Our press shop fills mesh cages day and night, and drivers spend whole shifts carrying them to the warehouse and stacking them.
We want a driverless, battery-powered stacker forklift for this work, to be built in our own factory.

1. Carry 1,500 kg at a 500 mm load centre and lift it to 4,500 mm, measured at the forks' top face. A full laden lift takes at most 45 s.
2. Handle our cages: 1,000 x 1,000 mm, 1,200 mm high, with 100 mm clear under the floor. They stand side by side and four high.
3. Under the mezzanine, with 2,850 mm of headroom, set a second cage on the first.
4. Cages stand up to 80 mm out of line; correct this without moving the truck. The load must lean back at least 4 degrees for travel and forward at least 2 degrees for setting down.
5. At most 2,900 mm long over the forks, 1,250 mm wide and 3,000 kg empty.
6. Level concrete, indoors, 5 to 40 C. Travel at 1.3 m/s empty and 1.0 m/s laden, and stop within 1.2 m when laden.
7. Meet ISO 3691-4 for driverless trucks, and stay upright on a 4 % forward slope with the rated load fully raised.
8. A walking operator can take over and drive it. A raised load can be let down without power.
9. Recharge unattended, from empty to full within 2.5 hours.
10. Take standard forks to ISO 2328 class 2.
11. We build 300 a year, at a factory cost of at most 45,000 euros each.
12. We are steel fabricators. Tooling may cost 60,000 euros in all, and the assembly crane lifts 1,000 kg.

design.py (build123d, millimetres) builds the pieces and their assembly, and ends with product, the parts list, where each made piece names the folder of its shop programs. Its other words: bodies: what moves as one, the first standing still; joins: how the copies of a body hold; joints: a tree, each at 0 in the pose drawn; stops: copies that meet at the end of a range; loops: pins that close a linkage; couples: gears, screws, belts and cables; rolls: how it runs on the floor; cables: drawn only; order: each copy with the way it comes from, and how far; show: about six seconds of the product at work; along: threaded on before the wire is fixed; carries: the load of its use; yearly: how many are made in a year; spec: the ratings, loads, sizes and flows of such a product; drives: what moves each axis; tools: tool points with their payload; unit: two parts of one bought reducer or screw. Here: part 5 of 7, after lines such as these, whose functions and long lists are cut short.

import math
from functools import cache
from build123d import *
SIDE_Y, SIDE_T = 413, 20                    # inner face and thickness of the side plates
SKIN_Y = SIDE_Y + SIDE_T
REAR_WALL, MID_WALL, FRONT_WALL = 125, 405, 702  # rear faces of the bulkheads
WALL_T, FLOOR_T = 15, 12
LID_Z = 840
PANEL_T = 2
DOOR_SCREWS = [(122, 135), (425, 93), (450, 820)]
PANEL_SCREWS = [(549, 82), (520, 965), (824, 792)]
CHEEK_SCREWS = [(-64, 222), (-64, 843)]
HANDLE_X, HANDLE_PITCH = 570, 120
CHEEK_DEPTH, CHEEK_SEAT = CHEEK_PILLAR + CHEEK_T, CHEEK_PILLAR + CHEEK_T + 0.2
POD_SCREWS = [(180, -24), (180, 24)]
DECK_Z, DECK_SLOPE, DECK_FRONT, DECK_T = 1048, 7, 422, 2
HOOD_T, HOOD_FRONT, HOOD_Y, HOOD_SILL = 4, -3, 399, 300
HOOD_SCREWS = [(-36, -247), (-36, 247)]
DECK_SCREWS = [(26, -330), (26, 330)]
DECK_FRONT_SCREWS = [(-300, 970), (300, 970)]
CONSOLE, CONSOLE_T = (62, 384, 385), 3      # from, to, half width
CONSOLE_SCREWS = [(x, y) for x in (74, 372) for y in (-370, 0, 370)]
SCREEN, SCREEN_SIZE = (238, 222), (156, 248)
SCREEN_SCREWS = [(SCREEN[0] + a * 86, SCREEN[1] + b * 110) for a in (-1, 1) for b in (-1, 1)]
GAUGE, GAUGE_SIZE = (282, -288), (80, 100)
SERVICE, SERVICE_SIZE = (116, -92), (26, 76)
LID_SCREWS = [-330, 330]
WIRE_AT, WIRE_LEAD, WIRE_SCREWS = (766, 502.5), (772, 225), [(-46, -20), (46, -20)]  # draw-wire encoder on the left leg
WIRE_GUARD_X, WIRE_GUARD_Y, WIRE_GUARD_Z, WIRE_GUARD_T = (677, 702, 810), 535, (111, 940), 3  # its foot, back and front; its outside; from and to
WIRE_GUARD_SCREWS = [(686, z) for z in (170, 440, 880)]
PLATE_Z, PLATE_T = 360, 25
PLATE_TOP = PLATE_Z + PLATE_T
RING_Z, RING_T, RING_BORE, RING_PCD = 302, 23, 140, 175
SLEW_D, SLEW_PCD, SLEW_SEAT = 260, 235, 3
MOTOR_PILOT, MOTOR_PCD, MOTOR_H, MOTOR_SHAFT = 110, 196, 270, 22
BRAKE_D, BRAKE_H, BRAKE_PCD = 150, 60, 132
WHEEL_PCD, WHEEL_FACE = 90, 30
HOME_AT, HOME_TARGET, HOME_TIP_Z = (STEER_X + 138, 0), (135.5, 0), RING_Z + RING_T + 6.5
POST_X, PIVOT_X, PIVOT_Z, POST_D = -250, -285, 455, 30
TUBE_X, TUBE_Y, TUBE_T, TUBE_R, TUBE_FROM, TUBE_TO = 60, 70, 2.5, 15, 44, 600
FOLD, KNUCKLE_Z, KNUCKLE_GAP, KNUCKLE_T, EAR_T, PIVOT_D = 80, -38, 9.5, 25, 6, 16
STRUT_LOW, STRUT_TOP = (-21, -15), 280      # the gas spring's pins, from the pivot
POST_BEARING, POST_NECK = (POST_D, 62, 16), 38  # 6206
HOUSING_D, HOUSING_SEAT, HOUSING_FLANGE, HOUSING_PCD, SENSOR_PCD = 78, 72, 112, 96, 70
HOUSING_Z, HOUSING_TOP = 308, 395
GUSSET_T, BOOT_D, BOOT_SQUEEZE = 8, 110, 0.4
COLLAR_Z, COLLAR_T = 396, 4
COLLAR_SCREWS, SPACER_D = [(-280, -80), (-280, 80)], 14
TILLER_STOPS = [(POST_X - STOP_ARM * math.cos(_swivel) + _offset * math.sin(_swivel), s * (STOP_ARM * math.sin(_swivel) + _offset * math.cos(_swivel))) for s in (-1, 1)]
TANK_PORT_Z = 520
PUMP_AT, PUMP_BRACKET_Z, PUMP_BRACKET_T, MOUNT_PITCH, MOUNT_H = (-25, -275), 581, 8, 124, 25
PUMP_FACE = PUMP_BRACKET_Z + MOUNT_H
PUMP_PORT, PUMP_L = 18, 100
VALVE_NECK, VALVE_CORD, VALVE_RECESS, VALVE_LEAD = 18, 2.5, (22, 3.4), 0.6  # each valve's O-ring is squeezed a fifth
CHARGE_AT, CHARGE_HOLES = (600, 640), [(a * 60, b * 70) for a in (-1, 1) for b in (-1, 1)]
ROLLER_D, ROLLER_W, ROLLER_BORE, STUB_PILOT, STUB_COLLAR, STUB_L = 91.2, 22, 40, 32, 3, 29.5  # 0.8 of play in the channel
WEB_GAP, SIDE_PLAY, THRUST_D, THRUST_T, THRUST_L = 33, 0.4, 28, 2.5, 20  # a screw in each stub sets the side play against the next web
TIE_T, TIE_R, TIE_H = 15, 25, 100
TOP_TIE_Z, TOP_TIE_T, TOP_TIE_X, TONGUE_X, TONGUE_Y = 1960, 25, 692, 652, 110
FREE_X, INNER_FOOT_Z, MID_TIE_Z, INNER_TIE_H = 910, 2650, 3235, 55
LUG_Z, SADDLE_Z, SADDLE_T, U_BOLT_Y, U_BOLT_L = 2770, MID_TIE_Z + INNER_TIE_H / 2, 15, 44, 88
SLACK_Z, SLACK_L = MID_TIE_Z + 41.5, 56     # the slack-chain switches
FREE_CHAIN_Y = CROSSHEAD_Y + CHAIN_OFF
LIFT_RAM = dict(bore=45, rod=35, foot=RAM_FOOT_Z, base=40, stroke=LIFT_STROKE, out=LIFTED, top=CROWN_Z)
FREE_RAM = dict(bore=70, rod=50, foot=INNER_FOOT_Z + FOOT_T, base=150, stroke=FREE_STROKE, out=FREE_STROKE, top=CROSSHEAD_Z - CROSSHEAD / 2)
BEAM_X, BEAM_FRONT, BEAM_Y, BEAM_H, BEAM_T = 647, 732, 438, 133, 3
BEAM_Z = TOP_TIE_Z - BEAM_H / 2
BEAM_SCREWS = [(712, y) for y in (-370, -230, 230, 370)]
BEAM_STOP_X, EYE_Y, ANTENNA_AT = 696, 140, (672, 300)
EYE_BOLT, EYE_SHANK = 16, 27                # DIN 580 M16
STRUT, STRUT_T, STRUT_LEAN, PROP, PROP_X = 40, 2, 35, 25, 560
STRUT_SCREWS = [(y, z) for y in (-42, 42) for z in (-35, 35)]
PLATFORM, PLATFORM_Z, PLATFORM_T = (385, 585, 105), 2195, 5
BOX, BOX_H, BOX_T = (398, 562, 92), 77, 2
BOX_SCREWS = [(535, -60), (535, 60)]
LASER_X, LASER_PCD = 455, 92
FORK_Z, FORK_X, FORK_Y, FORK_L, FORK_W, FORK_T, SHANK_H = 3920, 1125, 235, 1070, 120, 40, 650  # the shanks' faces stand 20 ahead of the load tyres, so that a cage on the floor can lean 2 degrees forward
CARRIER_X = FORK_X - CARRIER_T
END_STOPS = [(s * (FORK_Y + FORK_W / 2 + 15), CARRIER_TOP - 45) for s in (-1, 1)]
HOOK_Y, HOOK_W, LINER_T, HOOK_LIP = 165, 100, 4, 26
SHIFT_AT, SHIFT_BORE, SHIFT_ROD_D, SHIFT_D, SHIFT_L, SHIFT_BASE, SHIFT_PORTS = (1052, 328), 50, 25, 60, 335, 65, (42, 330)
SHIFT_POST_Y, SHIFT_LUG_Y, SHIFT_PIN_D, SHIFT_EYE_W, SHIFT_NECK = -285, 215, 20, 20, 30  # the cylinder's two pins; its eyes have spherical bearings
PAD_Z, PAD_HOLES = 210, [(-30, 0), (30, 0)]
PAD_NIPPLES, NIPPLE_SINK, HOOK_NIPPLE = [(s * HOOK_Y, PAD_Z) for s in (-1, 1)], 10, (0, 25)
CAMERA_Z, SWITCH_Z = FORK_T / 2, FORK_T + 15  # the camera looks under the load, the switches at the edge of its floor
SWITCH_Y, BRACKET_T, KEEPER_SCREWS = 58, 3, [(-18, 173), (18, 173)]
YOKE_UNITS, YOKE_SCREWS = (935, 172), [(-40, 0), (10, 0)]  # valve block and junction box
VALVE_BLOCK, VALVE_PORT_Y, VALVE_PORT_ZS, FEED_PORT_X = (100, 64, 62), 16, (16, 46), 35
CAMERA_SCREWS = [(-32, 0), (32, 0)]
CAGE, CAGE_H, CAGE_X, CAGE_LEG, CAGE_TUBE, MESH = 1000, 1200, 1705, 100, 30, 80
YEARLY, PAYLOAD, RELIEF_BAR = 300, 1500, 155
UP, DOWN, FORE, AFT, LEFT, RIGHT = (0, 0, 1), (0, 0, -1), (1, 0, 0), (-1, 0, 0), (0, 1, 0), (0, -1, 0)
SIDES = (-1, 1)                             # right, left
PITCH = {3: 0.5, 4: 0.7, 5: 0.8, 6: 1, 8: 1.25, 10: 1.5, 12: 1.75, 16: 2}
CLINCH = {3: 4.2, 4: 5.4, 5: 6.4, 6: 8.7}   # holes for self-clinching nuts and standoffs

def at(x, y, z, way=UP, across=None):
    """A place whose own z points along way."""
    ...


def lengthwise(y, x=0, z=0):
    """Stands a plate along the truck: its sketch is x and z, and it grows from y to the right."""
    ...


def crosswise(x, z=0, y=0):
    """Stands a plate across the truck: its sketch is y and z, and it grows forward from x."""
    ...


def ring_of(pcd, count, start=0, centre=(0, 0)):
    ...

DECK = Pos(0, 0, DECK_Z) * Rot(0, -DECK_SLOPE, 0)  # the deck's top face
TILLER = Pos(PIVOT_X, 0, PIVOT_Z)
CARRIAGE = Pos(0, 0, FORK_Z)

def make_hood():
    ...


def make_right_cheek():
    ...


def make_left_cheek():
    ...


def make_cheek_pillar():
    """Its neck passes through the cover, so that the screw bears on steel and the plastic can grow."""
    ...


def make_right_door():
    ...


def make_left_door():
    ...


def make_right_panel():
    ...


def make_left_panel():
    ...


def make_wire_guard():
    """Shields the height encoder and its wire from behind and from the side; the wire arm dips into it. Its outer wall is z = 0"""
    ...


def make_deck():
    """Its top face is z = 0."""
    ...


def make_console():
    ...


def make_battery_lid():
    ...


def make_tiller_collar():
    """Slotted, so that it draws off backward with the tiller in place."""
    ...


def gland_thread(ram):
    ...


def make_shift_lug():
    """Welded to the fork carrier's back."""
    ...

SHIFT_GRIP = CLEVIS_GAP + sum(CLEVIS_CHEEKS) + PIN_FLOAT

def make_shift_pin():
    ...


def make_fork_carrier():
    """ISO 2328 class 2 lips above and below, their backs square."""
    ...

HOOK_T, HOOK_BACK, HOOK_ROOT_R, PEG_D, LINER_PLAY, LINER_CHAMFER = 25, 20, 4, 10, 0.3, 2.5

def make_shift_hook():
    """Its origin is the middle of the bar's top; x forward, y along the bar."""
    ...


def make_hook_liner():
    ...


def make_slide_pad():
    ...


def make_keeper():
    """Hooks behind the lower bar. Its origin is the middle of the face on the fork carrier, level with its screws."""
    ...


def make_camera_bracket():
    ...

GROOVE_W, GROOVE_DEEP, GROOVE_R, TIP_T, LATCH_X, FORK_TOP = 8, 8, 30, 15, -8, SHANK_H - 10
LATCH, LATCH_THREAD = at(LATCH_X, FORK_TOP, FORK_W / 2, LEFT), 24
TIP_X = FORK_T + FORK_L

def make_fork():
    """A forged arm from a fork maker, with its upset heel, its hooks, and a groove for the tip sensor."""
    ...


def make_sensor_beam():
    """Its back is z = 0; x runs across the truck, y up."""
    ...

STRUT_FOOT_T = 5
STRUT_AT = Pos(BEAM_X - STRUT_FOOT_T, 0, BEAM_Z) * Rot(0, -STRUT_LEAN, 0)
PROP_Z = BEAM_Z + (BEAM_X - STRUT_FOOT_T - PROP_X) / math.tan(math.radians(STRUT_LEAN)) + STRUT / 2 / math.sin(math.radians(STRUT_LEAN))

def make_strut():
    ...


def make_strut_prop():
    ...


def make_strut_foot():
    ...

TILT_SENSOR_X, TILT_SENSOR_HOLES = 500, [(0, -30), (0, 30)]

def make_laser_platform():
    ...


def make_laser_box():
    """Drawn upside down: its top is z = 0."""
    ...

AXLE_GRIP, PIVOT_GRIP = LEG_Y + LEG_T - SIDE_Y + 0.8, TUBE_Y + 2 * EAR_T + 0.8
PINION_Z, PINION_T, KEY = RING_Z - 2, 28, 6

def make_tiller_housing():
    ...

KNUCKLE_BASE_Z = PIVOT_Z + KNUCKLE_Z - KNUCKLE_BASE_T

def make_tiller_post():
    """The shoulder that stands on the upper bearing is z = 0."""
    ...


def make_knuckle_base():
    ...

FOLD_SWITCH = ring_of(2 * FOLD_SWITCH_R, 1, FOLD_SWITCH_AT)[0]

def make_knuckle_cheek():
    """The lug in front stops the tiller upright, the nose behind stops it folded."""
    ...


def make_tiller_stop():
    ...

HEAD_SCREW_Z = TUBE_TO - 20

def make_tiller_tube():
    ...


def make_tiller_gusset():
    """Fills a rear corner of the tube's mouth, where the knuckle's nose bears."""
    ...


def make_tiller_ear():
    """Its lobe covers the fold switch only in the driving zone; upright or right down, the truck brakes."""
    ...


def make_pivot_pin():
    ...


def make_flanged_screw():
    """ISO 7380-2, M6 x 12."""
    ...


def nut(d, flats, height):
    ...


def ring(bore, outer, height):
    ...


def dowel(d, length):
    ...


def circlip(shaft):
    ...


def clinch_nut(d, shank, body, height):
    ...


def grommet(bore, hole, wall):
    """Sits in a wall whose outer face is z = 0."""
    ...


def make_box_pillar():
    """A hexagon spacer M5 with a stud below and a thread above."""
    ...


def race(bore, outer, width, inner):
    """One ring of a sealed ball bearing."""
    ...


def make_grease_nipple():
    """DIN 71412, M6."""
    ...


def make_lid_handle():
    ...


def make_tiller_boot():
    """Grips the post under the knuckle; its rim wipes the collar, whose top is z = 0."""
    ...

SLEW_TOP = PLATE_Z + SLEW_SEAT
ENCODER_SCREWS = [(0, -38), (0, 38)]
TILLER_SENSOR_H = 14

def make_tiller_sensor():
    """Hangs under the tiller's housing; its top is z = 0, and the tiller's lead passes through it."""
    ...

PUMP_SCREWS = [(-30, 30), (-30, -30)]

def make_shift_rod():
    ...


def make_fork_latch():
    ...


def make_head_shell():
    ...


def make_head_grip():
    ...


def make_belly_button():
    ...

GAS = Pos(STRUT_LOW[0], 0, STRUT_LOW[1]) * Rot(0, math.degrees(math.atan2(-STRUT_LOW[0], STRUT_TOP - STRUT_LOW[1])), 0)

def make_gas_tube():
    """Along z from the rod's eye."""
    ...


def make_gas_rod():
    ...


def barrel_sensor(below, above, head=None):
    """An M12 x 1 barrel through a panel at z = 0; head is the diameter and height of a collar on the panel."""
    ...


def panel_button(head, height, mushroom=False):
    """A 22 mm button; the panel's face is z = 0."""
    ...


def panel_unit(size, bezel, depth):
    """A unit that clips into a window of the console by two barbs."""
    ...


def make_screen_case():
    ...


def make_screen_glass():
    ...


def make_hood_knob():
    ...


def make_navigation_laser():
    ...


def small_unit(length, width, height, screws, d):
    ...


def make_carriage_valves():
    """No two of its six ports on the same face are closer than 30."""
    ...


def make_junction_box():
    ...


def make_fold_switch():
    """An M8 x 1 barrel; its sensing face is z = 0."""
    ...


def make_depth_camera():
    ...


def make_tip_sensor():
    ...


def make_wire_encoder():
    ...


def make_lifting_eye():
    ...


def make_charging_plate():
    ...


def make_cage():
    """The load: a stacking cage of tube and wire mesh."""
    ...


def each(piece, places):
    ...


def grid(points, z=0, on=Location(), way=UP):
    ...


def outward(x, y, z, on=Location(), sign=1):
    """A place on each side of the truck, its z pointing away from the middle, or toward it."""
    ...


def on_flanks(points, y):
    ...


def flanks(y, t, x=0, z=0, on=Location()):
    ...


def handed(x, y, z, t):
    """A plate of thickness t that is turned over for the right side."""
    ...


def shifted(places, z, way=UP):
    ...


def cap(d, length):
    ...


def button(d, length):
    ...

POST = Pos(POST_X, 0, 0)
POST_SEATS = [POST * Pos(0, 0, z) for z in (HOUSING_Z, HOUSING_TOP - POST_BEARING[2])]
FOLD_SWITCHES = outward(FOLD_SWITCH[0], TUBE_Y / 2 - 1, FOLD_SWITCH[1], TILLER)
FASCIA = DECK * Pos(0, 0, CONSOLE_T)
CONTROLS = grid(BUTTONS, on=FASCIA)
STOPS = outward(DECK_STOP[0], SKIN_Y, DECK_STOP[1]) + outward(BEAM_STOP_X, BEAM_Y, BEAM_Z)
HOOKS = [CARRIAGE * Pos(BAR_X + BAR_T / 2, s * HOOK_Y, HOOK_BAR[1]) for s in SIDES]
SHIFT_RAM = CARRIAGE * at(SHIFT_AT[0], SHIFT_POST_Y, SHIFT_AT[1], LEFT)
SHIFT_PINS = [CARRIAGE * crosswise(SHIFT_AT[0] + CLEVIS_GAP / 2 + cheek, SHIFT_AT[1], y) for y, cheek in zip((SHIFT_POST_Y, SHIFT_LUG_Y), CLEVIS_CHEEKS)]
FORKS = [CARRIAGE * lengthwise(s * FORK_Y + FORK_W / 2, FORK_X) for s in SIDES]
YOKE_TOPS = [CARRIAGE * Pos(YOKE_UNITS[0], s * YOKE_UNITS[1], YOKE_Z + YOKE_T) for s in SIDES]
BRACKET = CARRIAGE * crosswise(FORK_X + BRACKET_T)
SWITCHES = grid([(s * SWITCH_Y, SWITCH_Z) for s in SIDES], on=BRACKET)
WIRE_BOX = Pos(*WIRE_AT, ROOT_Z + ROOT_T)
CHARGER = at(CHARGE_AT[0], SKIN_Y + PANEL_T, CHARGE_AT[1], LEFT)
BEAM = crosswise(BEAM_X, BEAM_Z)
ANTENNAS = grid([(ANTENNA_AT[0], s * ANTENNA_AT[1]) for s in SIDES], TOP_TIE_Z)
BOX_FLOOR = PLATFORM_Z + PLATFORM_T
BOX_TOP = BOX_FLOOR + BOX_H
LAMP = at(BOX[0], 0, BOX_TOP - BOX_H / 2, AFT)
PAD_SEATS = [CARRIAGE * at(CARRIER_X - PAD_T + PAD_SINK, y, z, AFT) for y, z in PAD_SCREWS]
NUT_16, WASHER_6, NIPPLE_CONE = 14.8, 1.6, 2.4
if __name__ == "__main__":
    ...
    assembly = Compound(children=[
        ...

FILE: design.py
        SHIFT_RAM * make_shift_rod(),  # Shift rod-1
        *each(make_shift_pin(), SHIFT_PINS),  # Shift pin
        *each(circlip(SHIFT_PIN_D), shifted(SHIFT_PINS, -SHIFT_GRIP - 0.05, DOWN)),  # Shift circlip
        CARRIAGE * crosswise(CARRIER_X) * make_fork_carrier(),  # Fork carrier-1
        CARRIAGE * at(SHIFT_AT[0], SHIFT_LUG_Y, SHIFT_AT[1], DOWN) * make_shift_lug(),  # Shift lug-1
        *each(make_shift_hook(), HOOKS),  # Shift hook
        *each(make_hook_liner(), HOOKS),  # Hook liner
        *each(make_slide_pad(), [CARRIAGE * at(CARRIER_X, s * HOOK_Y, PAD_Z, AFT) for s in SIDES]),  # Slide pad
        *each(ring(6.4, 12, WASHER_6), PAD_SEATS),  # Pad washer
        *each(cap(6, 20), shifted(PAD_SEATS, WASHER_6)),  # Pad screw
        *each(make_grease_nipple(), [hook * Pos(*HOOK_NIPPLE, LINER_T + HOOK_T) for hook in HOOKS] + grid(PAD_NIPPLES, -NIPPLE_SINK - NIPPLE_CONE, CARRIAGE * crosswise(FORK_X))),  # Grease nipple
        *each(cap(12, 20), grid(END_STOPS, on=CARRIAGE * crosswise(FORK_X))),  # End stop
        CARRIAGE * Pos(CARRIER_X, 0, KEEPER_SCREWS[0][1]) * make_keeper(),  # Keeper-1
        CARRIAGE * crosswise(FORK_X) * make_camera_bracket(),  # Camera bracket-1
        *each(cap(8, 55), grid(KEEPER_SCREWS, on=BRACKET)),  # Keeper screw
        BRACKET * Pos(0, CAMERA_Z, 0) * make_depth_camera(),  # Depth camera-1
        *each(cap(4, 10), grid(CAMERA_SCREWS, -BRACKET_T, BRACKET * Pos(0, CAMERA_Z, 0), DOWN)),  # Camera screw
        *each(barrel_sensor(14, 34, (18, 3)), SWITCHES),  # Load switch
        *each(nut(12, 18, 6), shifted(SWITCHES, -BRACKET_T, DOWN)),  # Switch nut
        *each(make_fork(), FORKS),  # Fork
        *each(make_fork_latch(), [CARRIAGE * Pos(FORK_X + LATCH_X, s * FORK_Y, FORK_TOP) for s in SIDES]),  # Fork latch
        *each(make_tip_sensor(), [fork * Pos(TIP_X, FORK_T - TIP_T / 2, FORK_W - GROOVE_DEEP) for fork in FORKS]),  # Tip sensor
        YOKE_TOPS[0] * make_carriage_valves(),  # Carriage valves-1
        YOKE_TOPS[1] * make_junction_box(),  # Junction box-1
        *each(cap(6, 75), grid(YOKE_SCREWS, VALVE_BLOCK[2], YOKE_TOPS[0])),  # Valve block screw
        *each(cap(6, 50), grid(YOKE_SCREWS, 40, YOKE_TOPS[1])),  # Yoke screw
        WIRE_BOX * make_wire_encoder(),  # Height encoder-1
        *each(cap(6, 12), grid(WIRE_SCREWS, 4, WIRE_BOX)),  # Height screw
        lengthwise(WIRE_GUARD_Y) * make_wire_guard(),  # Wire guard-1
        *each(button(6, 16), [at(x, SKIN_Y + PANEL_T + WIRE_GUARD_T, z, LEFT) for x, z in WIRE_GUARD_SCREWS]),  # Wire guard screw

        BEAM * make_sensor_beam(),  # Sensor beam-1
        *each(clinch_nut(6, CLINCH[6], 11, 4), grid(BEAM_SCREWS, TOP_TIE_Z - BEAM_T, way=DOWN) + grid(STRUT_SCREWS, BEAM_T, BEAM)),  # Beam nut
        *each(cap(6, 35), grid(BEAM_SCREWS, TOP_TIE_Z + TOP_TIE_T)),  # Beam screw
        *each(make_lifting_eye(), grid([(BEAM_SCREWS[0][0], s * EYE_Y) for s in SIDES], TOP_TIE_Z + TOP_TIE_T)),  # Lifting eye
        *each(barrel_sensor(14, 110, (20, 4)), ANTENNAS),  # Antenna
        *each(nut(12, 18, 6), shifted(ANTENNAS, -BEAM_T, DOWN)),  # Antenna nut
        at(BEAM_X, 0, BEAM_Z, AFT, RIGHT) * make_strut_foot(),  # Strut foot-1
        *each(cap(6, 12), grid(STRUT_SCREWS, -STRUT_FOOT_T, BEAM, DOWN)),  # Strut screw
        STRUT_AT * make_strut(),  # Strut-1
        Pos(PROP_X, 0, PROP_Z) * make_strut_prop(),  # Strut prop-1
        Pos(0, 0, PLATFORM_Z) * make_laser_platform(),  # Laser platform-1
        Pos(TILT_SENSOR_X, 0, BOX_FLOOR) * small_unit(40, 46, 22, TILT_SENSOR_HOLES, 4),  # Inertial sensor-1
        *each(cap(4, 8), grid(TILT_SENSOR_HOLES, BOX_FLOOR + 4, Pos(TILT_SENSOR_X, 0, 0))),  # Sensor screw
        *each(make_box_pillar(), grid(BOX_SCREWS, BOX_FLOOR)),  # Box pillar
        at(0, 0, BOX_TOP, DOWN) * make_laser_box(),  # Laser box-1
        *each(clinch_nut(4, CLINCH[4], 7.9, 2), grid(ring_of(LASER_PCD, 4, 45, (LASER_X, 0)), BOX_TOP - BOX_T, way=DOWN)),  # Laser nut
        *each(button(5, 10), grid(BOX_SCREWS, BOX_TOP)),  # Box screw
        Pos(LASER_X, 0, BOX_TOP) * make_navigation_laser(),  # Navigation laser-1
        *each(cap(4, 10), grid(ring_of(LASER_PCD, 4, 45, (LASER_X, 0)), BOX_TOP + 5)),  # Laser screw
        LAMP * barrel_sensor(14, 14, (20, 3)),  # Warning lamp-1
        LAMP * at(0, 0, -BOX_T, DOWN) * nut(12, 18, 6),  # Lamp nut-1

        make_hood(),  # Hood-1
        *each(make_hood_knob(), grid(HOOD_SCREWS, HOOD_T - DECK_T, DECK)),  # Hood knob
        lengthwise(-SIDE_Y) * make_right_cheek(),  # Right cheek-1
        lengthwise(SIDE_Y) * make_left_cheek(),  # Left cheek-1
        *each(make_cheek_pillar(), on_flanks(CHEEK_SCREWS, SIDE_Y)),  # Cheek pillar
        *each(make_flanged_screw(), on_flanks(CHEEK_SCREWS, SIDE_Y + CHEEK_SEAT)),  # Cheek screw
        lengthwise(-SKIN_Y) * make_right_door(),  # Right door-1
        lengthwise(SKIN_Y) * make_left_door(),  # Left door-1
        lengthwise(-SKIN_Y) * make_right_panel(),  # Right panel-1
        lengthwise(SKIN_Y) * make_left_panel(),  # Left panel-1
        *each(button(6, 12), on_flanks(DOOR_SCREWS + PANEL_SCREWS, SKIN_Y + PANEL_T)),  # Cover screw
        at(WIRE_LEAD[0], SKIN_Y + PANEL_T, WIRE_LEAD[1], LEFT) * grommet(5, 12, PANEL_T),  # Cable grommet-1
        CHARGER * make_charging_plate(),  # Charging plate-1
        *each(button(6, 10), grid(CHARGE_HOLES, -PANEL_T, CHARGER, DOWN)),  # Charging screw
        Pos(0, 0, LID_Z) * make_battery_lid(),  # Battery lid-1
        Pos(HANDLE_X, 0, LID_Z + PANEL_T) * make_lid_handle(),  # Lid handle-1
        *each(button(6, 12), [at(HANDLE_X, s * HANDLE_PITCH / 2, LID_Z, DOWN) for s in SIDES]),  # Handle screw
        *each(button(6, 12), [place for y in LID_SCREWS for place in (at(MID_WALL + WALL_T + PANEL_T, y, LID_Z + 18, FORE), Pos(FRONT_WALL + WALL_T / 2, y, LID_Z + PANEL_T))]),  # Lid screw
        DECK * make_deck(),  # Deck-1
        *each(button(6, 12), grid(DECK_SCREWS, on=DECK) + [at(DECK_FRONT, y, z, FORE) for y, z in DECK_FRONT_SCREWS]),  # Deck screw
        *each(clinch_nut(5, CLINCH[5], 8.7, 2), grid(CONSOLE_SCREWS, -DECK_T, DECK, DOWN)),  # Deck nut
        DECK * make_console(),  # Console-1
        *each(clinch_nut(4, CLINCH[4], 7.9, 2), grid(SCREEN_SCREWS, 0, DECK, DOWN)),  # Screen nut
        *each(button(5, 10), grid(CONSOLE_SCREWS, on=FASCIA)),  # Console screw
        FASCIA * Pos(*SCREEN, 0) * make_screen_case(),  # Screen case-1
        FASCIA * Pos(*SCREEN, 0) * make_screen_glass(),  # Screen glass-1
        *each(button(4, 8), grid(SCREEN_SCREWS, 3, FASCIA)),  # Screen screw
        CONTROLS[0] * panel_button(20, 22),  # Key switch-1
        CONTROLS[1] * panel_button(24, 22),  # Start button-1
        CONTROLS[2] * panel_button(24, 22),  # Reset button-1
        *each(panel_button(40, 30, True), STOPS),  # Stop button
        *each(nut(22, 27, 5), [place * at(0, 0, -t, DOWN) for place, t in zip(CONTROLS + STOPS, [CONSOLE_T] * 3 + [DECK_T] * 2 + [BEAM_T] * 2)]),  # Button nut
        FASCIA * Pos(*GAUGE, 0) * panel_unit(GAUGE_SIZE, 5, 36),  # Battery gauge-1
        FASCIA * Pos(*SERVICE, 0) * panel_unit(SERVICE_SIZE, 4, 30),  # Service socket-1

        POST * Pos(0, 0, HOUSING_Z) * make_tiller_housing(),  # Tiller housing-1
        *each(cap(8, 25), grid(ring_of(HOUSING_PCD, 4, 45), PLATE_Z - 10, POST, DOWN)),  # Housing screw
        *each(race(*POST_BEARING, False), POST_SEATS),  # Post outer ring
        *each(race(*POST_BEARING, True), POST_SEATS),  # Post inner ring
        *each(ring(6.6, SPACER_D, COLLAR_Z - PLATE_TOP), grid(COLLAR_SCREWS, PLATE_TOP)),  # Collar spacer
        *each(make_tiller_stop(), grid(TILLER_STOPS, PLATE_TOP)),  # Tiller stop
        Pos(0, 0, COLLAR_Z) * make_tiller_collar(),  # Tiller collar-1
        *each(button(6, 30), grid(COLLAR_SCREWS, COLLAR_Z + COLLAR_T)),  # Collar screw
        POST * Pos(0, 0, HOUSING_TOP) * make_tiller_post(),  # Tiller post-1
        POST * Pos(0, 0, COLLAR_Z + COLLAR_T) * make_tiller_boot(),  # Tiller boot-1
        POST * at(0, 0, HOUSING_Z - 0.1, DOWN) * circlip(POST_D),  # Post circlip-1
        POST * at(0, 0, HOUSING_Z - 5.05, DOWN) * ring(10, 23, 3),  # Tiller magnet-1
        POST * Pos(0, 0, HOUSING_Z) * make_tiller_sensor(),  # Tiller sensor-1
        *each(cap(3, 20), grid(ring_of(SENSOR_PCD, 2, 90), HOUSING_Z - TILLER_SENSOR_H, POST, DOWN)),  # Tiller sensor screw
        Pos(PIVOT_X, 0, KNUCKLE_BASE_Z) * make_knuckle_base(),  # Knuckle base-1
        *each(make_knuckle_cheek(), flanks(KNUCKLE_GAP, KNUCKLE_T, on=TILLER)),  # Knuckle cheek
        *each(ring(PIVOT_D + 0.04, PIVOT_D + 2.04, KNUCKLE_T), outward(0, KNUCKLE_GAP, 0, TILLER)),  # Knuckle bush
        *each(make_fold_switch(), FOLD_SWITCHES),  # Fold switch
        TILLER * make_tiller_tube(),  # Tiller tube-1
        *each(make_tiller_gusset(), [TILLER * place for place in handed(0, 0, TUBE_FROM, GUSSET_T)]),  # Tiller gusset
        *each(make_tiller_ear(), flanks(TUBE_Y / 2, EAR_T, on=TILLER)),  # Tiller ear
        TILLER * lengthwise(-TUBE_Y / 2 - EAR_T) * make_pivot_pin(),  # Pivot pin-1
        TILLER * at(0, PIVOT_GRIP - TUBE_Y / 2 - EAR_T + 0.05, 0, LEFT) * circlip(PIVOT_D),  # Pivot circlip-1
        TILLER * GAS * make_gas_rod(),  # Gas rod-1
        TILLER * GAS * make_gas_tube(),  # Gas tube-1
        TILLER * lengthwise(30, *STRUT_LOW) * dowel(8, 60),  # Lower spring pin-1
        TILLER * lengthwise(TUBE_Y / 2, 0, STRUT_TOP) * dowel(8.02, TUBE_Y),  # Upper spring pin-1
        TILLER * make_head_shell(),  # Head shell-1
        TILLER * make_head_grip(),  # Head grip-1
        TILLER * make_belly_button(),  # Belly button-1
        *each(button(6, 16), outward(0, TUBE_Y / 2, HEAD_SCREW_Z, TILLER)),  # Head screw

        Pos(CAGE_X, 0, FORK_Z + FORK_T - CAGE_LEG) * make_cage(),  # Cage-1
    ])


# ---------------------------------------------------------------- The product
def copies(names):
    """'Pin 1-3, Post' stands for Pin-1, Pin-2, Pin-3 and Post-1."""
    found = []
    for entry in names.split(", "):
        name, _, span = entry.rpartition(" ") if entry[-1].isdigit() else (entry, "", "1")
        first, _, last = span.partition("-")
        found += [f"{name}-{k}" for k in range(int(first), int(last or first) + 1)]
    return found


def made(material, finish, names, **more):
    return {name: {"folder": name.lower().replace(" ", "_"), "material": material, "finish": finish, **more} for name in names.split(", ")}


def standard(size, names, **more):
    return {name: {"bought": size, **more} for name in names.split(", ")}


def bought(names, what, finish, grams, material="steel", threads=(), **more):
    return standard(what, names, finish=finish, material=material, grams=grams, **({"threads": list(threads)} if threads else {}), **more)


def thread(d, z0, z1, pitch=None, male=False, points=((0, 0),), on=Location()):
    return [{"male": male, "d": d, "pitch": pitch or PITCH[d], "from": point(on, x, y, z0), "to": point(on, x, y, z1)} for x, y in points]


def point(place, x=0, y=0, z=0):
    return [round(v, 3) for v in (place * Pos(x, y, z)).position]


def way_of(place, x=0, y=0, z=1):
    return [round(a - b, 3) for a, b in zip(point(place, x, y, z), point(place))]


def joined(how, hub, others):
    return [[copies(hub)[0], other, how] for other in copies(others)]


def paired(how, first, second):
    return [[a, b, how] for a, b in zip(copies(first), copies(second), strict=True)]


def put(names, way=UP, travel=150, **more):
    return [{"put": copies(names), "from": list(way), "travel": travel, **more}]


def in_turn(names, way=UP, travel=150):
    return [{"put": [copy], "from": list(way), "travel": travel} for copy in copies(names)]


def routed(names, *path):
    return [{"put": copies(names), "path": [list(move) for move in path]}]


def from_sides(names, travel=150, sign=1):
    """The first half of the copies comes from the right, the second from the left."""
    found = copies(names)
    half = len(found) // 2
    return [{"put": part, "from": [0, s * sign, 0], "travel": travel} for s, part in zip(SIDES, (found[:half], found[half:]))]


def group(name, *steps):
    return [{"group": name, "steps": [step for part in steps for step in part]}]


def fit(name, way=UP, travel=300, path=None):
    return [{"put": ["@" + name], **({"path": [list(move) for move in path]} if path else {"from": list(way), "travel": travel})}]


def hinge(name, on, moves, place, axis, **more):
    return {"name": name, "type": "hinge", "on": on, "moves": moves, "at": list(place), "axis": list(axis), **more}


def slide(name, on, moves, place, axis, low, high, **more):
    return {"name": name, "type": "slide", "on": on, "moves": moves, "at": list(place), "axis": list(axis), "range": [low, high], **more}


S355, S235, DC01, C45 = "structural steel S355", "mild steel S235", "steel DC01", "steel C45"
TEAL, DARK, BLACK, ZINC = "#4ae2dc paint", "#1d1d1f paint", "#161617 plastic", "zinc steel"
GEARBOX, BATTERY_PACK = "helical bevel drive gearbox 21.378:1, 600 Nm", "battery pack LiFePO4 24 V 210 Ah with protection, thermistors and CAN"
AC_MOTOR, BRAKE_UNIT, ENCODER = "AC traction motor 24 V 3 kW", "spring-applied brake 24 V 27 Nm", "safety shaft encoder 24 V, 1024 lines, two outputs"
SERVO_UNIT, SLEW = "servo gear motor 24 V 400 W, planetary 50:1, absolute safety encoder", "four-point slewing bearing 260 x 140"
TILT_RAM, SHIFT_CYLINDER = "hydraulic cylinder 50/30 x 35, double acting", "hydraulic cylinder 50/25 x 200, double acting, with spherical eyes 20 and position sensor"
MAST_ROLLER, NEEDLE_BEARING = "mast roller bearing 40 x 91.2 x 22/28, sealed", "needle bearing NA4907-2RS"
VALVE_THREAD = thread(20, -VALVE_RECESS[1], -14, 1.5, True)
TILLER_HEAD, GAS_SPRING, ANGLE_SENSOR, TOUCH = "tiller head 24 V, CAN", "gas spring 22/10, stroke 50, 1300 N", "hollow-shaft angle sensor 24 V", "touch screen 10 inch 24 V 10 W"

PIECES = {
    **made(S355, DARK, "Side plate, Cheek plate, Rear bulkhead, Mid bulkhead, Front bulkhead, Floor, Leg root, Leg plate, Outer rail, Top tie, Mast shoe, Ram foot, Ram web, "
           "Right middle rail, Left middle rail, Crown, Right inner rail, Left inner rail, Inner top tie, Inner low tie, Inner foot, Foot gusset, "
           "Top stop, Main sheave stub, Sheave stub, Crosshead, Barrel lug, Barrel saddle, Lift base, Lift barrel, Free base, Free barrel, "
           "Carriage cheek, Carriage yoke, Carriage bar, Tilt lug, Tilt rib, Pivot lug, Rod lug, Tilt bar, Pad bar, Shift post, Shift lug, Shift hook, Fork carrier, Load hub, Tiller stop"),
    **made(S355, DARK, "Inner mid tie", threads=thread(12, 0, TIE_T, 1, points=[(s * FREE_CHAIN_Y, SLACK_Z - MID_TIE_Z) for s in SIDES])),
    **made("cast iron", DARK, "Drive hub"),
    **made(S235, DARK, "Outer tie, Low tie, Hood rail, Pump bracket, Leg cap, Ram guard, Wire arm, Ballast slab, Rear weight, Lid ledge, Shelf, Strut foot, Strut, Strut prop, Laser platform, Knuckle base, Main guard, Free guard"),
    **made(S235, DARK, "Knuckle cheek", threads=thread(8, 0, KNUCKLE_T, 1, points=[FOLD_SWITCH])),
    **made(S355, DARK, "Roller stub", threads=thread(16, STUB_L, STUB_L - THRUST_L - 4)),
    **made("phosphor bronze", "bronze", "Thrust screw", threads=thread(16, -4, -THRUST_L, male=True)),
    **made(S235, TEAL, "Skirt, Scanner lug, Tiller collar, Tiller tube, Tiller gusset, Tiller ear"),
    **made(DC01, TEAL, "Scanner tray, Scanner cap, Right door, Left door, Right panel, Left panel, Wire guard"),
    **made(DC01, DARK, "Deck, Console, Battery lid, Sensor beam, Laser box, Camera bracket"),
    **made(DC01, ZINC, "Tank strap, Electronics tray, Sheave washer"),
    **made("free-cutting steel 11SMnPb30", ZINC, "Tray pillar, Cheek pillar"),
    **made(C45, "blackened steel", "Chain sheave, Ring gear, Steering pinion, Keeper, Tilt pin, Rod pin, Shift pin, Load axle, Bearing spacer, Tiller housing, Pinion housing"),
    **made(C45, ZINC, "Pivot pin"),
    **made(C45, "black chrome", "Lift rod, Free rod"),
    **made("cast iron", "cast iron", "Lift piston, Free piston"),
    **{name: piece for size, ram in (("Lift", LIFT_RAM), ("Free", FREE_RAM)) for name, piece in (
        made("cast iron", "blackened steel", f"{size} gland", threads=thread(gland_thread(ram), -4, -20, 1.5, True))
        | made(S355, DARK, f"{size} collar", threads=thread(gland_thread(ram), 0, -19, 1.5))).items()},
    **made(S355, DARK, "Drive plate", threads=thread(12, PLATE_T, 0, 1, points=[HOME_AT])),
    **made("alloy steel 42CrMo4", "blackened steel", "Chain anchor"),
    **made("alloy steel 42CrMo4", DARK, "Tiller post"),
    **made("aluminium 6061-T6", "aluminium", "Manifold, Controller plate"),
    **made("acetal (POM)", BLACK, "Hose pulley, Hook liner, Slide pad"),
    **made("ABS", "#2b2b2d plastic", "Hood"),
    **made("ABS", "#4ae2dc plastic", "Right cheek, Left cheek"),
    **made("HDPE", "white plastic", "Tank"),
    **made("FR4", "green plastic", "Valve board"),

    **standard("ISO4762 M3x8", "Board screw"), **standard("ISO4762 M3x20", "Tiller sensor screw"),
    **standard("ISO4762 M4x8", "Unit screw, Sensor screw"), **standard("ISO4762 M4x10", "Camera screw, Laser screw"),
    **standard("ISO4762 M4x12", "Encoder screw, Inclinometer screw"), **standard("ISO4762 M4x35", "Fan screw"), **standard("ISO4762 M5x10", "Home target"), **standard("ISO4762 M5x12", "Controller screw, Switch box screw"),
    **standard("ISO4762 M6x12", "Strap screw, Tray screw, Height screw, Strut screw"), **standard("ISO4762 M6x20", "Plate screw, Pad screw"),
    **standard("ISO4762 M6x25", "Steering screw, Pinion housing screw"), **standard("ISO4762 M6x35", "Beam screw"),
    **standard("ISO4762 M6x50", "Yoke screw"), **standard("ISO4762 M6x70", "Brake screw"), **standard("ISO4762 M6x75", "Valve block screw"),
    **standard("ISO4762 M8x16", "Horn screw"), **standard("ISO4762 M8x25", "Housing screw"), **standard("ISO4762 M8x30", "Motor screw"), **standard("ISO4762 M8x40", "Slewing screw"),
    **standard("ISO4762 M8x50", "Free guard screw"), **standard("ISO4762 M8x55", "Main guard screw, Keeper screw"),
    **standard("ISO4762 M8x60", "Ring screw"), **standard("ISO4762 M8x90", "Manifold screw"), **standard("ISO4762 M8x110", "Pump screw"),
    **standard("ISO4762 M10x20", "Battery screw"), **standard("ISO4762 M10x35", "Top stop screw"),
    **standard("ISO4762 M12x20", "End stop"), **standard("ISO4762 M12x30", "Mast bolt"), **standard("ISO4762 M12x35", "Wheel bolt"),
    **standard("ISO4762 M16x40", "Piston screw, Weight bolt"), **standard("ISO4762 M16x65", "Crown screw"), **standard("ISO4762 M16x80", "Crosshead screw"),
    **standard("ISO7380 M4x8", "Screen screw", finish="blackened steel"), **standard("ISO7380 M5x10", "Box screw, Console screw", finish="blackened steel"),
    **standard("ISO7380 M6x10", "Charging screw"), **standard("ISO7380 M6x12", "Cover screw, Lid screw, Handle screw, Deck screw", finish="blackened steel"), **standard("ISO7380 M6x16", "Head screw, Wire guard screw", finish="blackened steel"),
    **standard("ISO7380 M6x16", "Pinion screw"), **standard("ISO7380 M6x20", "Scanner screw", finish="blackened steel"), **standard("ISO7380 M6x30", "Collar screw", finish="blackened steel"),
    **standard("ISO7089 M6", "Pad washer"),
    **standard("ISO4026 M6x20", "Pillar stud"), **standard("ISO4026 M8x16", "Spigot screw"), **standard("ROD M16x465", "Ballast rod"),
    **standard("ISO7040 M8", "Mount nut, U-bolt nut"), **standard("ISO4032 M16", "Ballast nut, Anchor nut, Anchor lock nut"), **standard("ISO4035 M16", "Anchor jam nut"),
    **standard("ISO4035 M12x1", "Home nut, Switch nut, Slack switch nut, Antenna nut, Lamp nut"),
    **standard("CLINCH M4", "Screen nut, Laser nut"), **standard("CLINCH M5", "Deck nut"), **standard("CLINCH M6", "Beam nut"), **standard("STANDOFF M3x10", "Board standoff"),
    **standard("ISO2338 16x28", "Mast dowel"), **standard("ISO2338 8x60", "Lower spring pin"), **bought("Upper spring pin", "hardened dowel pin ISO 8734 8 x 70", "steel", 27),
    **standard("ORING 44x2.5", "Lift O-ring"), **standard("ORING 69x2.5", "Free O-ring"), **standard("ORING 18x2.5", "Valve O-ring"),

    **bought("Wheel outer ring", "ball bearing 6306-2RS", "steel", 240), **bought("Wheel inner ring", "ball bearing 6306-2RS", "steel", 110),
    **bought("Post outer ring", "ball bearing 6206-2RS", "steel", 135), **bought("Post inner ring", "ball bearing 6206-2RS", "steel", 65),
    **bought("Pinion outer ring", "ball bearing 6205-2RS", "steel", 88), **bought("Pinion inner ring", "ball bearing 6205-2RS", "steel", 42),
    **bought("Mast roller", MAST_ROLLER, "steel", 790), **bought("Roller inner ring", MAST_ROLLER, "steel", 170),
    **bought("Sheave outer ring", NEEDLE_BEARING, "steel", 105), **bought("Sheave inner ring", NEEDLE_BEARING, "steel", 70),
    **bought("Fork", "forged fork arm ISO 2328 2B, 120 x 40 x 1070, tested to ISO 2330, grooved for a tip sensor", DARK, 60000, threads=thread(16, 0, -LATCH_THREAD, 1.5, on=LATCH)),
    **bought("Anchor pin", "hardened end pin for leaf chain LH1034, 5.96 x 31, headed and cross-drilled", "steel", 8), **bought("Split pin", "split pin ISO 1234 1.6 x 12", ZINC, 0.2),
    **bought("Stud split pin", "split pin ISO 1234 3.2 x 28", ZINC, 0.9),
    **bought("U-bolt", "U-bolt DIN 3570 M8 for 80 tube", ZINC, 120, threads=thread(8, -U_BOLT_L, 28 - U_BOLT_L, male=True, points=[(s * U_BOLT_Y, 0) for s in SIDES], on=crosswise(0))),
    **bought("Grease nipple", "grease nipple DIN 71412 M6", ZINC, 3, threads=thread(6, 0, -5, male=True)),
    **bought("Lid handle", "bow handle 120, M6", BLACK, 55, "aluminium", thread(6, 0, 14, points=[(0, s * HANDLE_PITCH / 2) for s in SIDES])),
    **bought("Tiller boot", "flat rubber boot 36 x 110", "black rubber", 25, "rubber NBR"),
    **bought("Tilt bush", "self-lubricating bush 30 x 34 x 20", "bronze", 34, "bronze"), **bought("Thrust washer", "self-lubricating thrust washer 30 x 54 x 1.5", "bronze", 20, "bronze"),
    **bought("Knuckle bush", "plain bush 16 x 18 x 25", "bronze", 10, "bronze"),
    **bought("Axle circlip, Pin circlip, Post circlip", "circlip DIN 471 30", "blackened steel", 3, "spring steel", flexible=True), **bought("Sheave circlip", "circlip DIN 471 35", "blackened steel", 4, "spring steel", flexible=True),
    **bought("Roller circlip", "circlip DIN 471 40", "blackened steel", 6, "spring steel", flexible=True), **bought("Shift circlip", "circlip DIN 471 20", "blackened steel", 1.5, "spring steel", flexible=True),
    **bought("Pivot circlip", "circlip DIN 471 16", "blackened steel", 1, "spring steel", flexible=True), **bought("Wheel shim", "shim pack DIN 988 30 x 40, 3.4 thick", "steel", 14),
    **bought("Pinion washer", "shaft end washer 6.6 x 26 x 2", ZINC, 8), **bought("Collar spacer", "spacer 6.6 x 14 x 11", ZINC, 10),
    **bought("Drive key", "parallel key DIN 6885 6 x 6 x 36", "steel", 10), **bought("Brake key", "parallel key DIN 6885 6 x 6 x 16", "steel", 5),
    **bought("Pinion key", "parallel key DIN 6885 6 x 6 x 22", "steel", 6),
    **bought("Box pillar", "hexagon pillar M5 x 75", ZINC, 32, threads=thread(5, 0, -8, male=True) + thread(5, BOX_H - BOX_T, BOX_H - BOX_T - 14)),
    **bought("Button nut", "ring nut M22 x 1", BLACK, 3, "PA6", thread(22, 0, 5, 1)),
    **bought("Cheek screw", "flanged button head screw ISO 7380-2 M6 x 12", "blackened steel", 5, threads=thread(6, 0, -12, male=True)),
    **bought("Hood knob", "wing knob screw M8 x 15", BLACK, 25, threads=thread(8, 0, -15, male=True)),
    **bought("Lifting eye", "eye bolt DIN 580 M16", DARK, 280, threads=thread(EYE_BOLT, 0, -EYE_SHANK, male=True)),  # for the mast alone
    **bought("Fork latch", "indexing plunger M16 x 1.5, pin 12", "blackened steel", 140, threads=thread(16, 0, -20, 1.5, True)),
    **bought("Rubber mount", "rubber-metal mount 30 x 25, M8 studs", "black rubber", 55, threads=thread(8, 0, -8, male=True) + thread(8, MOUNT_H, MOUNT_H + 23, male=True)),
    **bought("Load tyre", "press-on tyre 180 x 90 x 140, polyurethane on a steel band", "#f08018 plastic", 2200, "polyurethane"),
    **bought("Drive tyre", "press-on tyre 250 x 120 x 200, polyurethane on a steel band", "#f08018 plastic", 5200, "polyurethane"),
    **bought("Lift rod seal", "rod seal 35 x 43", "black rubber", 4, "rubber NBR"), **bought("Lift wiper", "wiper 35 x 41", "black rubber", 2, "rubber NBR"),
    **bought("Lift piston seal", "compact piston seal with guide rings 45 x 35", "black rubber", 10, "rubber NBR"), **bought("Free rod seal", "rod seal 50 x 58", "black rubber", 6, "rubber NBR"),
    **bought("Free wiper", "wiper 50 x 56", "black rubber", 3, "rubber NBR"), **bought("Free piston seal", "compact piston seal with guide rings 70 x 60", "black rubber", 17, "rubber NBR"),

    **bought("Gearbox housing", GEARBOX, DARK, 24000, "cast iron", thread(8, RING_Z, RING_Z - 16, points=ring_of(RING_PCD, 6))),
    **bought("Input pinion", GEARBOX, "steel", 450), **bought("Countershaft", GEARBOX, "steel", 2700), **bought("Countershaft bearing", GEARBOX, "steel", 115),
    **bought("Wheel shaft", GEARBOX, "steel", 4600, threads=thread(12, WHEEL_FACE, 46, points=ring_of(WHEEL_PCD, 5))), **bought("Wheel shaft bearing", GEARBOX, "steel", 280),
    **bought("Slewing outer ring", SLEW, "steel", 5200, threads=thread(8, SLEW_TOP, SLEW_TOP - 20, points=ring_of(SLEW_PCD, 8, 22.5))), **bought("Slewing inner ring", SLEW, "steel", 4500),
    **bought("Traction stator", AC_MOTOR, DARK, 21000, threads=thread(6, MOTOR_H, MOTOR_H - 14, points=ring_of(BRAKE_PCD, 3, 30))), **bought("Traction rotor", AC_MOTOR, "steel", 9000),
    **bought("Brake body", BRAKE_UNIT, ZINC, 4700, threads=thread(4, BRAKE_H, BRAKE_H - 12, points=ENCODER_SCREWS)), **bought("Brake disc", BRAKE_UNIT, "steel", 500),
    **bought("Motor encoder", ENCODER, "aluminium", 180, "aluminium"), **bought("Encoder ring", ENCODER, "steel", 35),
    **bought("Steering motor", SERVO_UNIT, DARK, 3900), **bought("Steering shaft", SERVO_UNIT, "steel", 600, threads=thread(6, PINION_Z - PLATE_TOP, PINION_Z - PLATE_TOP + 18)),
    **bought("Pump motor", "AC pump motor 24 V 3.5 kW with speed sensor", DARK, 22000, threads=thread(8, 0, 18, points=[(y, -x) for x, y in PUMP_SCREWS])),
    **bought("Gear pump", "gear pump 5 cm3, 210 bar", "aluminium", 2100, "aluminium",
             [entry for s, d in ((1, 14), (-1, 22)) for entry in thread(d, 40, 24, 1.5, points=[(s * PUMP_PORT, TANK_PORT_Z - PUMP_FACE)], on=crosswise(0))]),
    **bought("Hose fitting", "hose fitting M14 x 1.5, DN6", ZINC, 45, threads=thread(14, 0, -12, 1.5, True)),
    **bought("Free hose fitting", "hose fitting M14 x 1.5, DN10", ZINC, 60, threads=thread(14, 0, -12, 1.5, True)),
    **bought("Burst valve", "hose-burst valve with hose tail, M14 x 1.5, DN6", ZINC, 50, threads=thread(14, 0, -12, 1.5, True)),
    **bought("Free burst valve", "hose-burst valve with hose tail, M14 x 1.5, DN10", ZINC, 65, threads=thread(14, 0, -12, 1.5, True)),
    **bought("Port seal", "bonded seal 14.7 x 22 x 1.5", ZINC, 2), **bought("Suction seal", "bonded seal 22.7 x 30 x 1.5", ZINC, 3),
    **bought("Breather", "sintered bronze breather M6", "bronze", 4, "bronze", thread(6, 0, -6, male=True)), **bought("Bonded seal", "bonded seal 16.7 x 24 x 1.5", ZINC, 2),
    **bought("Suction fitting", "hose fitting M22 x 1.5", ZINC, 70, threads=thread(22, 0, -13, 1.5, True)),
    **bought("Return filter", "tank-top return filter 25 um", BLACK, 350, "PA6"), **bought("Filler cap", "filler and breather cap", BLACK, 90, "PA6"),
    **bought("Tank grommet", "tank grommet 40 x 48", "black rubber", 8, "rubber NBR"), **bought("Suction grommet", "tank grommet 25 x 32", "black rubber", 5, "rubber NBR"),
    **bought("Cable grommet", "cable grommet 5 x 12", "black rubber", 1, "rubber NBR"), **bought("Plate grommet, Tie grommet", "cable bush 35 x 44", "black rubber", 20, "rubber NBR"),
    **bought("Mid trim, Front trim", "rubber edge trim for 15 mm plate, cut to length", "black rubber", 40, "rubber NBR", flexible=True),
    **bought("Suction strainer", "suction strainer with hose tail", BLACK, 40, "PA6"),
    **bought("Lift valve", "solenoid cartridge valve with check, 24 V 20 W", BLACK, 380, threads=VALVE_THREAD),
    **bought("Lowering valve", "pressure-compensated proportional flow valve 24 V 20 W, 16 l/min", BLACK, 380, threads=VALVE_THREAD),
    **bought("Holding valve", "solenoid poppet valve, normally shut, 24 V 20 W", BLACK, 380, threads=VALVE_THREAD),
    **bought("Hand valve", "needle cartridge valve for emergency lowering, with hand knob and a 1 mm orifice", "#d8281c plastic", 190, threads=VALVE_THREAD),
    **bought("Pressure sensor", "two-channel safety pressure transducer 250 bar, 24 V", "steel", 90, threads=thread(14, 0, -12, 1.5, True)),
    **bought("Port plug", "screw plug DIN 908 M14 x 1.5", ZINC, 18, threads=thread(14, 0, -12, 1.5, True)),
    **bought("Relief valve", f"relief cartridge {RELIEF_BAR} bar", ZINC, 160, threads=VALVE_THREAD),
    **bought("Carriage valves", "valve block for tilt and side shift with load-holding valves, 24 V 20 W", DARK, 3100),
    **bought("Tilt barrel", TILT_RAM, DARK, 2200), **bought("Tilt rod", TILT_RAM, "chrome", 1650),
    **bought("Shift barrel", SHIFT_CYLINDER, DARK, 3950), **bought("Shift rod", SHIFT_CYLINDER, "chrome", 1650),
    **bought("Gas tube", GAS_SPRING, DARK, 210), **bought("Gas rod", GAS_SPRING, "chrome", 110),

    **bought("Battery case", BATTERY_PACK, DARK, 104000), **bought("Battery cover", BATTERY_PACK, DARK, 5000), **bought("Cell", BATTERY_PACK, "blue plastic", 4100, "aluminium"),
    **bought("Cell link", BATTERY_PACK, "copper", 45, "copper"), **bought("Battery manager", BATTERY_PACK, "grey plastic", 3000, "ABS"),
    **bought("Motor controller", "AC motor controller 24 V 275 A with safe torque off and a current-regulated valve output", BLACK, 1500, "aluminium"),
    **bought("Steering drive", "servo drive 24 V 40 A with safe torque off", BLACK, 450, "aluminium"),
    **bought("Contactor", "main contactor 24 V 400 A with mirror contact", BLACK, 600, "PA6"), **bought("Main fuse", "fuse 350 A in its holder", BLACK, 220, "PA6"),
    **bought("Branch fuses", "fuses 20 A and 50 A in a two-way holder", BLACK, 90, "PA6"),
    **bought("Fan", "fan 80 mm 24 V 3 W with guard", BLACK, 90, "PA6"), **bought("Horn", "horn 24 V 36 W", DARK, 280),
    **bought("Navigation computer", "fanless computer 24 V 45 W", "aluminium", 1900, "aluminium"), **bought("Safety controller", "safety controller 24 V 8 W with force-guided relay outputs", "yellow plastic", 450, "PC"),
    **bought("Converter", "isolated converter 24 V to 24 V, 300 W, with remote on", "aluminium", 520, "aluminium"), **bought("Network switch", "network switch 24 V 4 W", BLACK, 260, "aluminium"),
    **bought("Wireless client", "wireless client 24 V 6 W", "aluminium", 240, "aluminium"),
    **bought("Safety scanner", "safety laser scanner 275 deg, 24 V 4 W", BLACK, 310, "PC", thread(6, 0, -12, points=[(0, y) for _, y in POD_SCREWS])),
    **bought("Navigation laser", "navigation laser scanner 360 deg, 24 V 10 W", "#d8281c plastic", 450, "PC"),
    **bought("Inertial sensor", "inertial sensor 24 V 1 W", "aluminium", 80, "aluminium"), **bought("Inclinometer", "inclinometer 24 V 1 W, CAN", "aluminium", 80, "aluminium"),
    **bought("Fold switch", "inductive switch M8, 24 V", "steel", 12, threads=thread(8, 0, -22, 1, True)),
    **bought("Slack switch", "safety position switch M12 with sprung plunger, 24 V", "steel", 45, threads=thread(12, -5, -SLACK_L, 1, True)),
    **bought("Switch box", "terminal box 64 x 84, 24 V", BLACK, 120, "PA6"),
    **bought("Warning lamp", "warning lamp 24 V 2 W", "#d8281c plastic", 15, "PC", thread(12, 0, -14, 1, True)),
    **bought("Antenna", "antenna 2.4 and 5 GHz", BLACK, 40, "ABS", thread(12, 0, -14, 1, True)),
    **bought("Home switch", "inductive switch M12, 24 V", "steel", 40, threads=thread(12, 20, HOME_TIP_Z - PLATE_TOP, 1, True)),
    **bought("Load switch", "photoelectric switch M12, 24 V", BLACK, 30, threads=thread(12, 0, -14, 1, True)),
    **bought("Depth camera", "depth camera 24 V 5 W", BLACK, 130, "aluminium", thread(4, 0, 9, points=CAMERA_SCREWS)),
    **bought("Tip sensor", "photoelectric sensor 24 V", BLACK, 4, "PC"), **bought("Junction box", "sensor and valve node 24 V, CAN", BLACK, 200, "PA6"),
    **bought("Height encoder", "two-channel draw-wire encoder 5 m, 24 V", DARK, 900, "aluminium"),
    **bought("Charging plate", "charging contact plate 24 V 100 A with pilot contact", BLACK, 900, "PA6", thread(6, 0, 11, points=CHARGE_HOLES)),
    **bought("Screen case", TOUCH, BLACK, 900, "ABS"), **bought("Screen glass", TOUCH, "#28a8f0 plastic", 190, "glass"),
    **bought("Key switch", "key switch 22 mm, 24 V: off, manual, automatic", BLACK, 60, "PA6", thread(22, 0, -18, 1, True)),
    **bought("Start button", "push button 22 mm, 24 V", "#30c040 plastic", 30, "PA6", thread(22, 0, -18, 1, True)),
    **bought("Reset button", "push button 22 mm with lamp, 24 V", "#d8281c plastic", 30, "PA6", thread(22, 0, -18, 1, True)),
    **bought("Stop button", "emergency stop button 22 mm, two break contacts", "#d8281c plastic", 55, "PA6", thread(22, 0, -18, 1, True)),
    **bought("Battery gauge", "battery gauge and hour meter 24 V", "#3a3a3c plastic", 110, "ABS"), **bought("Service socket", "service socket, network and USB", "#3a3a3c plastic", 40, "ABS"),
    **bought("Tiller sensor", ANGLE_SENSOR, BLACK, 60, "PA6"), **bought("Tiller magnet", ANGLE_SENSOR, "steel", 6),
    **bought("Head shell", TILLER_HEAD, "#4ae2dc plastic", 900, "PA6", [entry for s in SIDES for entry in thread(6, TUBE_Y / 2 - TUBE_T, 16, on=at(0, 0, HEAD_SCREW_Z, (0, s, 0)))]),
    **bought("Head grip", TILLER_HEAD, BLACK, 900, "PA6"), **bought("Belly button", TILLER_HEAD, "#4ae2dc plastic", 90, "PA6"),
    **standard("mesh stacking cage 1000 x 1000 x 1200", "Cage", finish="#d8d8da paint", material="steel", grams=42000, prop=True),
}

WHEEL_NAMES = ("right load wheel", "left load wheel")
SIDE_NAMES = ("right", "left")
IDLERS = [(f"{side} {kind}", on) for kind, on in (("main", "middle stage"), ("free", "crosshead")) for side in SIDE_NAMES]
ROLLERS = [(f"{on} {level} {side} roller", on) for on in ("middle stage", "inner stage", "carriage") for level in ("lower", "upper") for side in SIDE_NAMES]
BODIES = {
    "frame": copies("Floor"),
    "drive unit": copies("Gearbox housing, Countershaft bearing 1-2, Wheel shaft bearing 1-2, Ring gear, Home target, Slewing inner ring, Ring screw 1-6"),
    "drive wheel": copies("Wheel shaft, Drive hub, Drive tyre, Wheel bolt 1-5"),
    "countershaft": copies("Countershaft"),
    "traction rotor": copies("Traction rotor, Input pinion, Drive key, Brake key, Brake disc, Encoder ring"),
    "steering pinion": copies("Steering shaft, Pinion inner ring, Steering pinion, Pinion key, Pinion washer, Pinion screw"),
    **{name: copies(f"Load hub {k}, Load tyre {k}, Wheel outer ring {2 * k - 1}-{2 * k}") for k, name in enumerate(WHEEL_NAMES, 1)},
    "middle stage": copies("Right middle rail, Left middle rail, Low tie, Crown, Roller stub 1-4, Roller inner ring 1-4, Roller circlip 1-4, Thrust screw 1-4, "
                           "Main sheave stub 1-2, Sheave inner ring 1-2, Sheave washer 1-2, Sheave washer 5-6, Sheave circlip 1-2, Main guard 1-2, Main guard screw 1-4, "
                           "Lift rod 1-2, Lift piston 1-2, Lift piston seal 1-2, Bonded seal 1-2, Piston screw 1-2, Crown screw 1-2"),
    "inner stage": copies("Right inner rail, Left inner rail, Inner top tie, Inner mid tie, Inner low tie, Inner foot, Foot gusset 1-2, Roller stub 5-8, Roller inner ring 5-8, Roller circlip 5-8, Thrust screw 5-8, "
                          "Chain anchor 3-6, Anchor pin 3-6, Split pin 3-6, Anchor nut 3-6, Anchor lock nut 3-6, Anchor jam nut 3-6, Stud split pin 3-6, "
                          "Slack switch 1-2, Slack switch nut 1-2, Switch box, Switch box screw 1-2, Free base, Free barrel, Free collar, Free gland, Free O-ring, Free rod seal, Free wiper, "
                          "Breather 3, Port seal 14, Free burst valve, Spigot screw 3, Barrel lug, Barrel saddle, U-bolt, U-bolt nut 1-2, Top stop 1-2, Top stop screw 1-4"),
    "crosshead": copies("Crosshead, Crosshead screw, Free rod, Free piston, Free piston seal, Bonded seal 3, Piston screw 3, "
                        "Sheave stub 1-2, Sheave inner ring 3-4, Sheave washer 3-4, Sheave washer 7-8, Sheave circlip 3-4, Free guard, Free guard screw 1-2"),
    **{name: copies(f"Mast roller {k}") for k, (name, _) in enumerate(ROLLERS, 1)},
    **{f"{name} sheave": copies(f"Chain sheave {k}, Sheave outer ring {k}") for k, (name, _) in enumerate(IDLERS, 1)},
    **{f"{name} pulley": copies(f"Hose pulley {k}") for k, (name, _) in enumerate(IDLERS, 1)},
    "carriage": copies("Carriage cheek 1-2, Carriage yoke, Carriage bar, Wire arm, Roller stub 9-12, Roller inner ring 9-12, Roller circlip 9-12, Thrust screw 9-12, "
                       "Tilt lug 1-4, Tilt bush 1-2, Tilt pin 3-4, Pin circlip 3-4, "
                       "Chain anchor 7-8, Anchor pin 7-8, Split pin 7-8, Anchor nut 7-8, Anchor lock nut 7-8, Anchor jam nut 7-8, Stud split pin 7-8, "
                       "Carriage valves, Valve block screw 1-2, Junction box, Yoke screw 1-2"),
    "tilt frame": copies("Tilt rib 1-2, Pivot lug 1-2, Rod lug 1-2, Tilt bar, Pad bar, Tilt pin 1-2, Thrust washer 1-4, Rod pin 1-2, Pin circlip 1-2, Pin circlip 5-6, "
                         "Inclinometer, Inclinometer screw 1-2, Shift post, Shift barrel, Shift pin 1, Shift circlip 1"),
    **{f"{side} tilt {part}": copies(f"Tilt {part} {k}") for k, side in enumerate(SIDE_NAMES, 1) for part in ("barrel", "rod")},
    "forks": copies("Fork carrier, Shift lug, Shift rod, Shift pin 2, Shift circlip 2, Shift hook 1-2, Hook liner 1-2, Slide pad 1-2, Pad washer 1-4, Pad screw 1-4, Keeper, Camera bracket, Keeper screw 1-2, "
                    "Depth camera, Camera screw 1-2, Load switch 1-2, Switch nut 1-2, Grease nipple 1-4, End stop 1-2, Fork 1-2, Fork latch 1-2, Tip sensor 1-2, Cage"),
    "knuckle": copies("Tiller post, Post inner ring 1-2, Post circlip, Tiller magnet, Knuckle base, Knuckle cheek 1-2, Knuckle bush 1-2, Fold switch 1-2, Tiller boot, Lower spring pin"),
    "tiller": copies("Tiller tube, Tiller gusset 1-2, Tiller ear 1-2, Pivot pin, Pivot circlip, Upper spring pin, Head shell, Head grip, Belly button, Head screw 1-2"),
    "gas rod": copies("Gas rod"),
    "gas tube": copies("Gas tube"),
}

# Welds are MAG fillets, but for the roller stubs' groove welds. The glands, the piston, crown, crosshead, guard and thrust screws, the fold switches, and the screws of the drive and steering are set with thread locker.
JOINS = [
    *[join for k in (1, 2) for join in joined("weld", f"Side plate {k}", f"Floor, Rear bulkhead, Mid bulkhead, Front bulkhead, Cheek plate {k}, Leg root {k}, Leg cap {k}")],
    *joined("weld", "Floor", "Rear bulkhead, Mid bulkhead, Front bulkhead"), *joined("weld", "Drive plate", "Cheek plate 1-2, Rear bulkhead, Pump bracket, Tiller stop 1-2"),
    *joined("weld", "Pump bracket", "Rear bulkhead"), *joined("weld", "Lid ledge", "Mid bulkhead"), *joined("weld", "Hood rail", "Cheek plate 1-2"), *joined("weld", "Skirt", "Cheek plate 1-2, Scanner tray 1-2, Scanner lug 1-2"),
    *paired("weld", "Leg plate 1-2, Leg plate 1-2", "Leg root 1-2, Leg cap 1-2"),
    *[join for k in (1, 2) for join in joined("weld", f"Outer rail {k}", f"Outer tie 1-2, Top tie, Mast shoe {k}, Ram foot {k}, Ram guard {k}") + joined("weld", f"Ram web {k}", f"Outer rail {k}, Mast shoe {k}, Ram foot {k}")],
    *[join for k, side in enumerate(("Right", "Left"), 1) for join in (
        joined("weld", f"{side} middle rail", f"Low tie, Crown, Roller stub {k}, Roller stub {k + 2}, Main sheave stub {k}")
        + joined("weld", f"{side} inner rail", f"Inner top tie, Inner mid tie, Inner low tie, Inner foot, Roller stub {k + 4}, Roller stub {k + 6}")
        + joined("weld", f"Carriage cheek {k}", f"Carriage yoke, Carriage bar, Roller stub {k + 8}, Roller stub {k + 10}")
        + joined("weld", f"Tilt rib {k}", "Tilt bar, Pad bar") + joined("weld", f"Foot gusset {k}", "Inner foot, Inner low tie")
        + joined("weld", f"Lift barrel {k}", f"Lift base {k}, Lift collar {k}"))],
    *joined("weld", "Inner foot", "Inner low tie"), *joined("weld", "Free barrel", "Free base, Free collar"), *joined("weld", "Crosshead", "Sheave stub 1-2"),
    *joined("weld", "Barrel lug", "Free base"), *joined("weld", "Barrel saddle", "Inner mid tie"),
    *joined("weld", "Carriage yoke", "Tilt lug 1-4"), *joined("weld", "Tilt bar", "Pivot lug 1-2"), *joined("weld", "Pad bar", "Rod lug 1-2"),
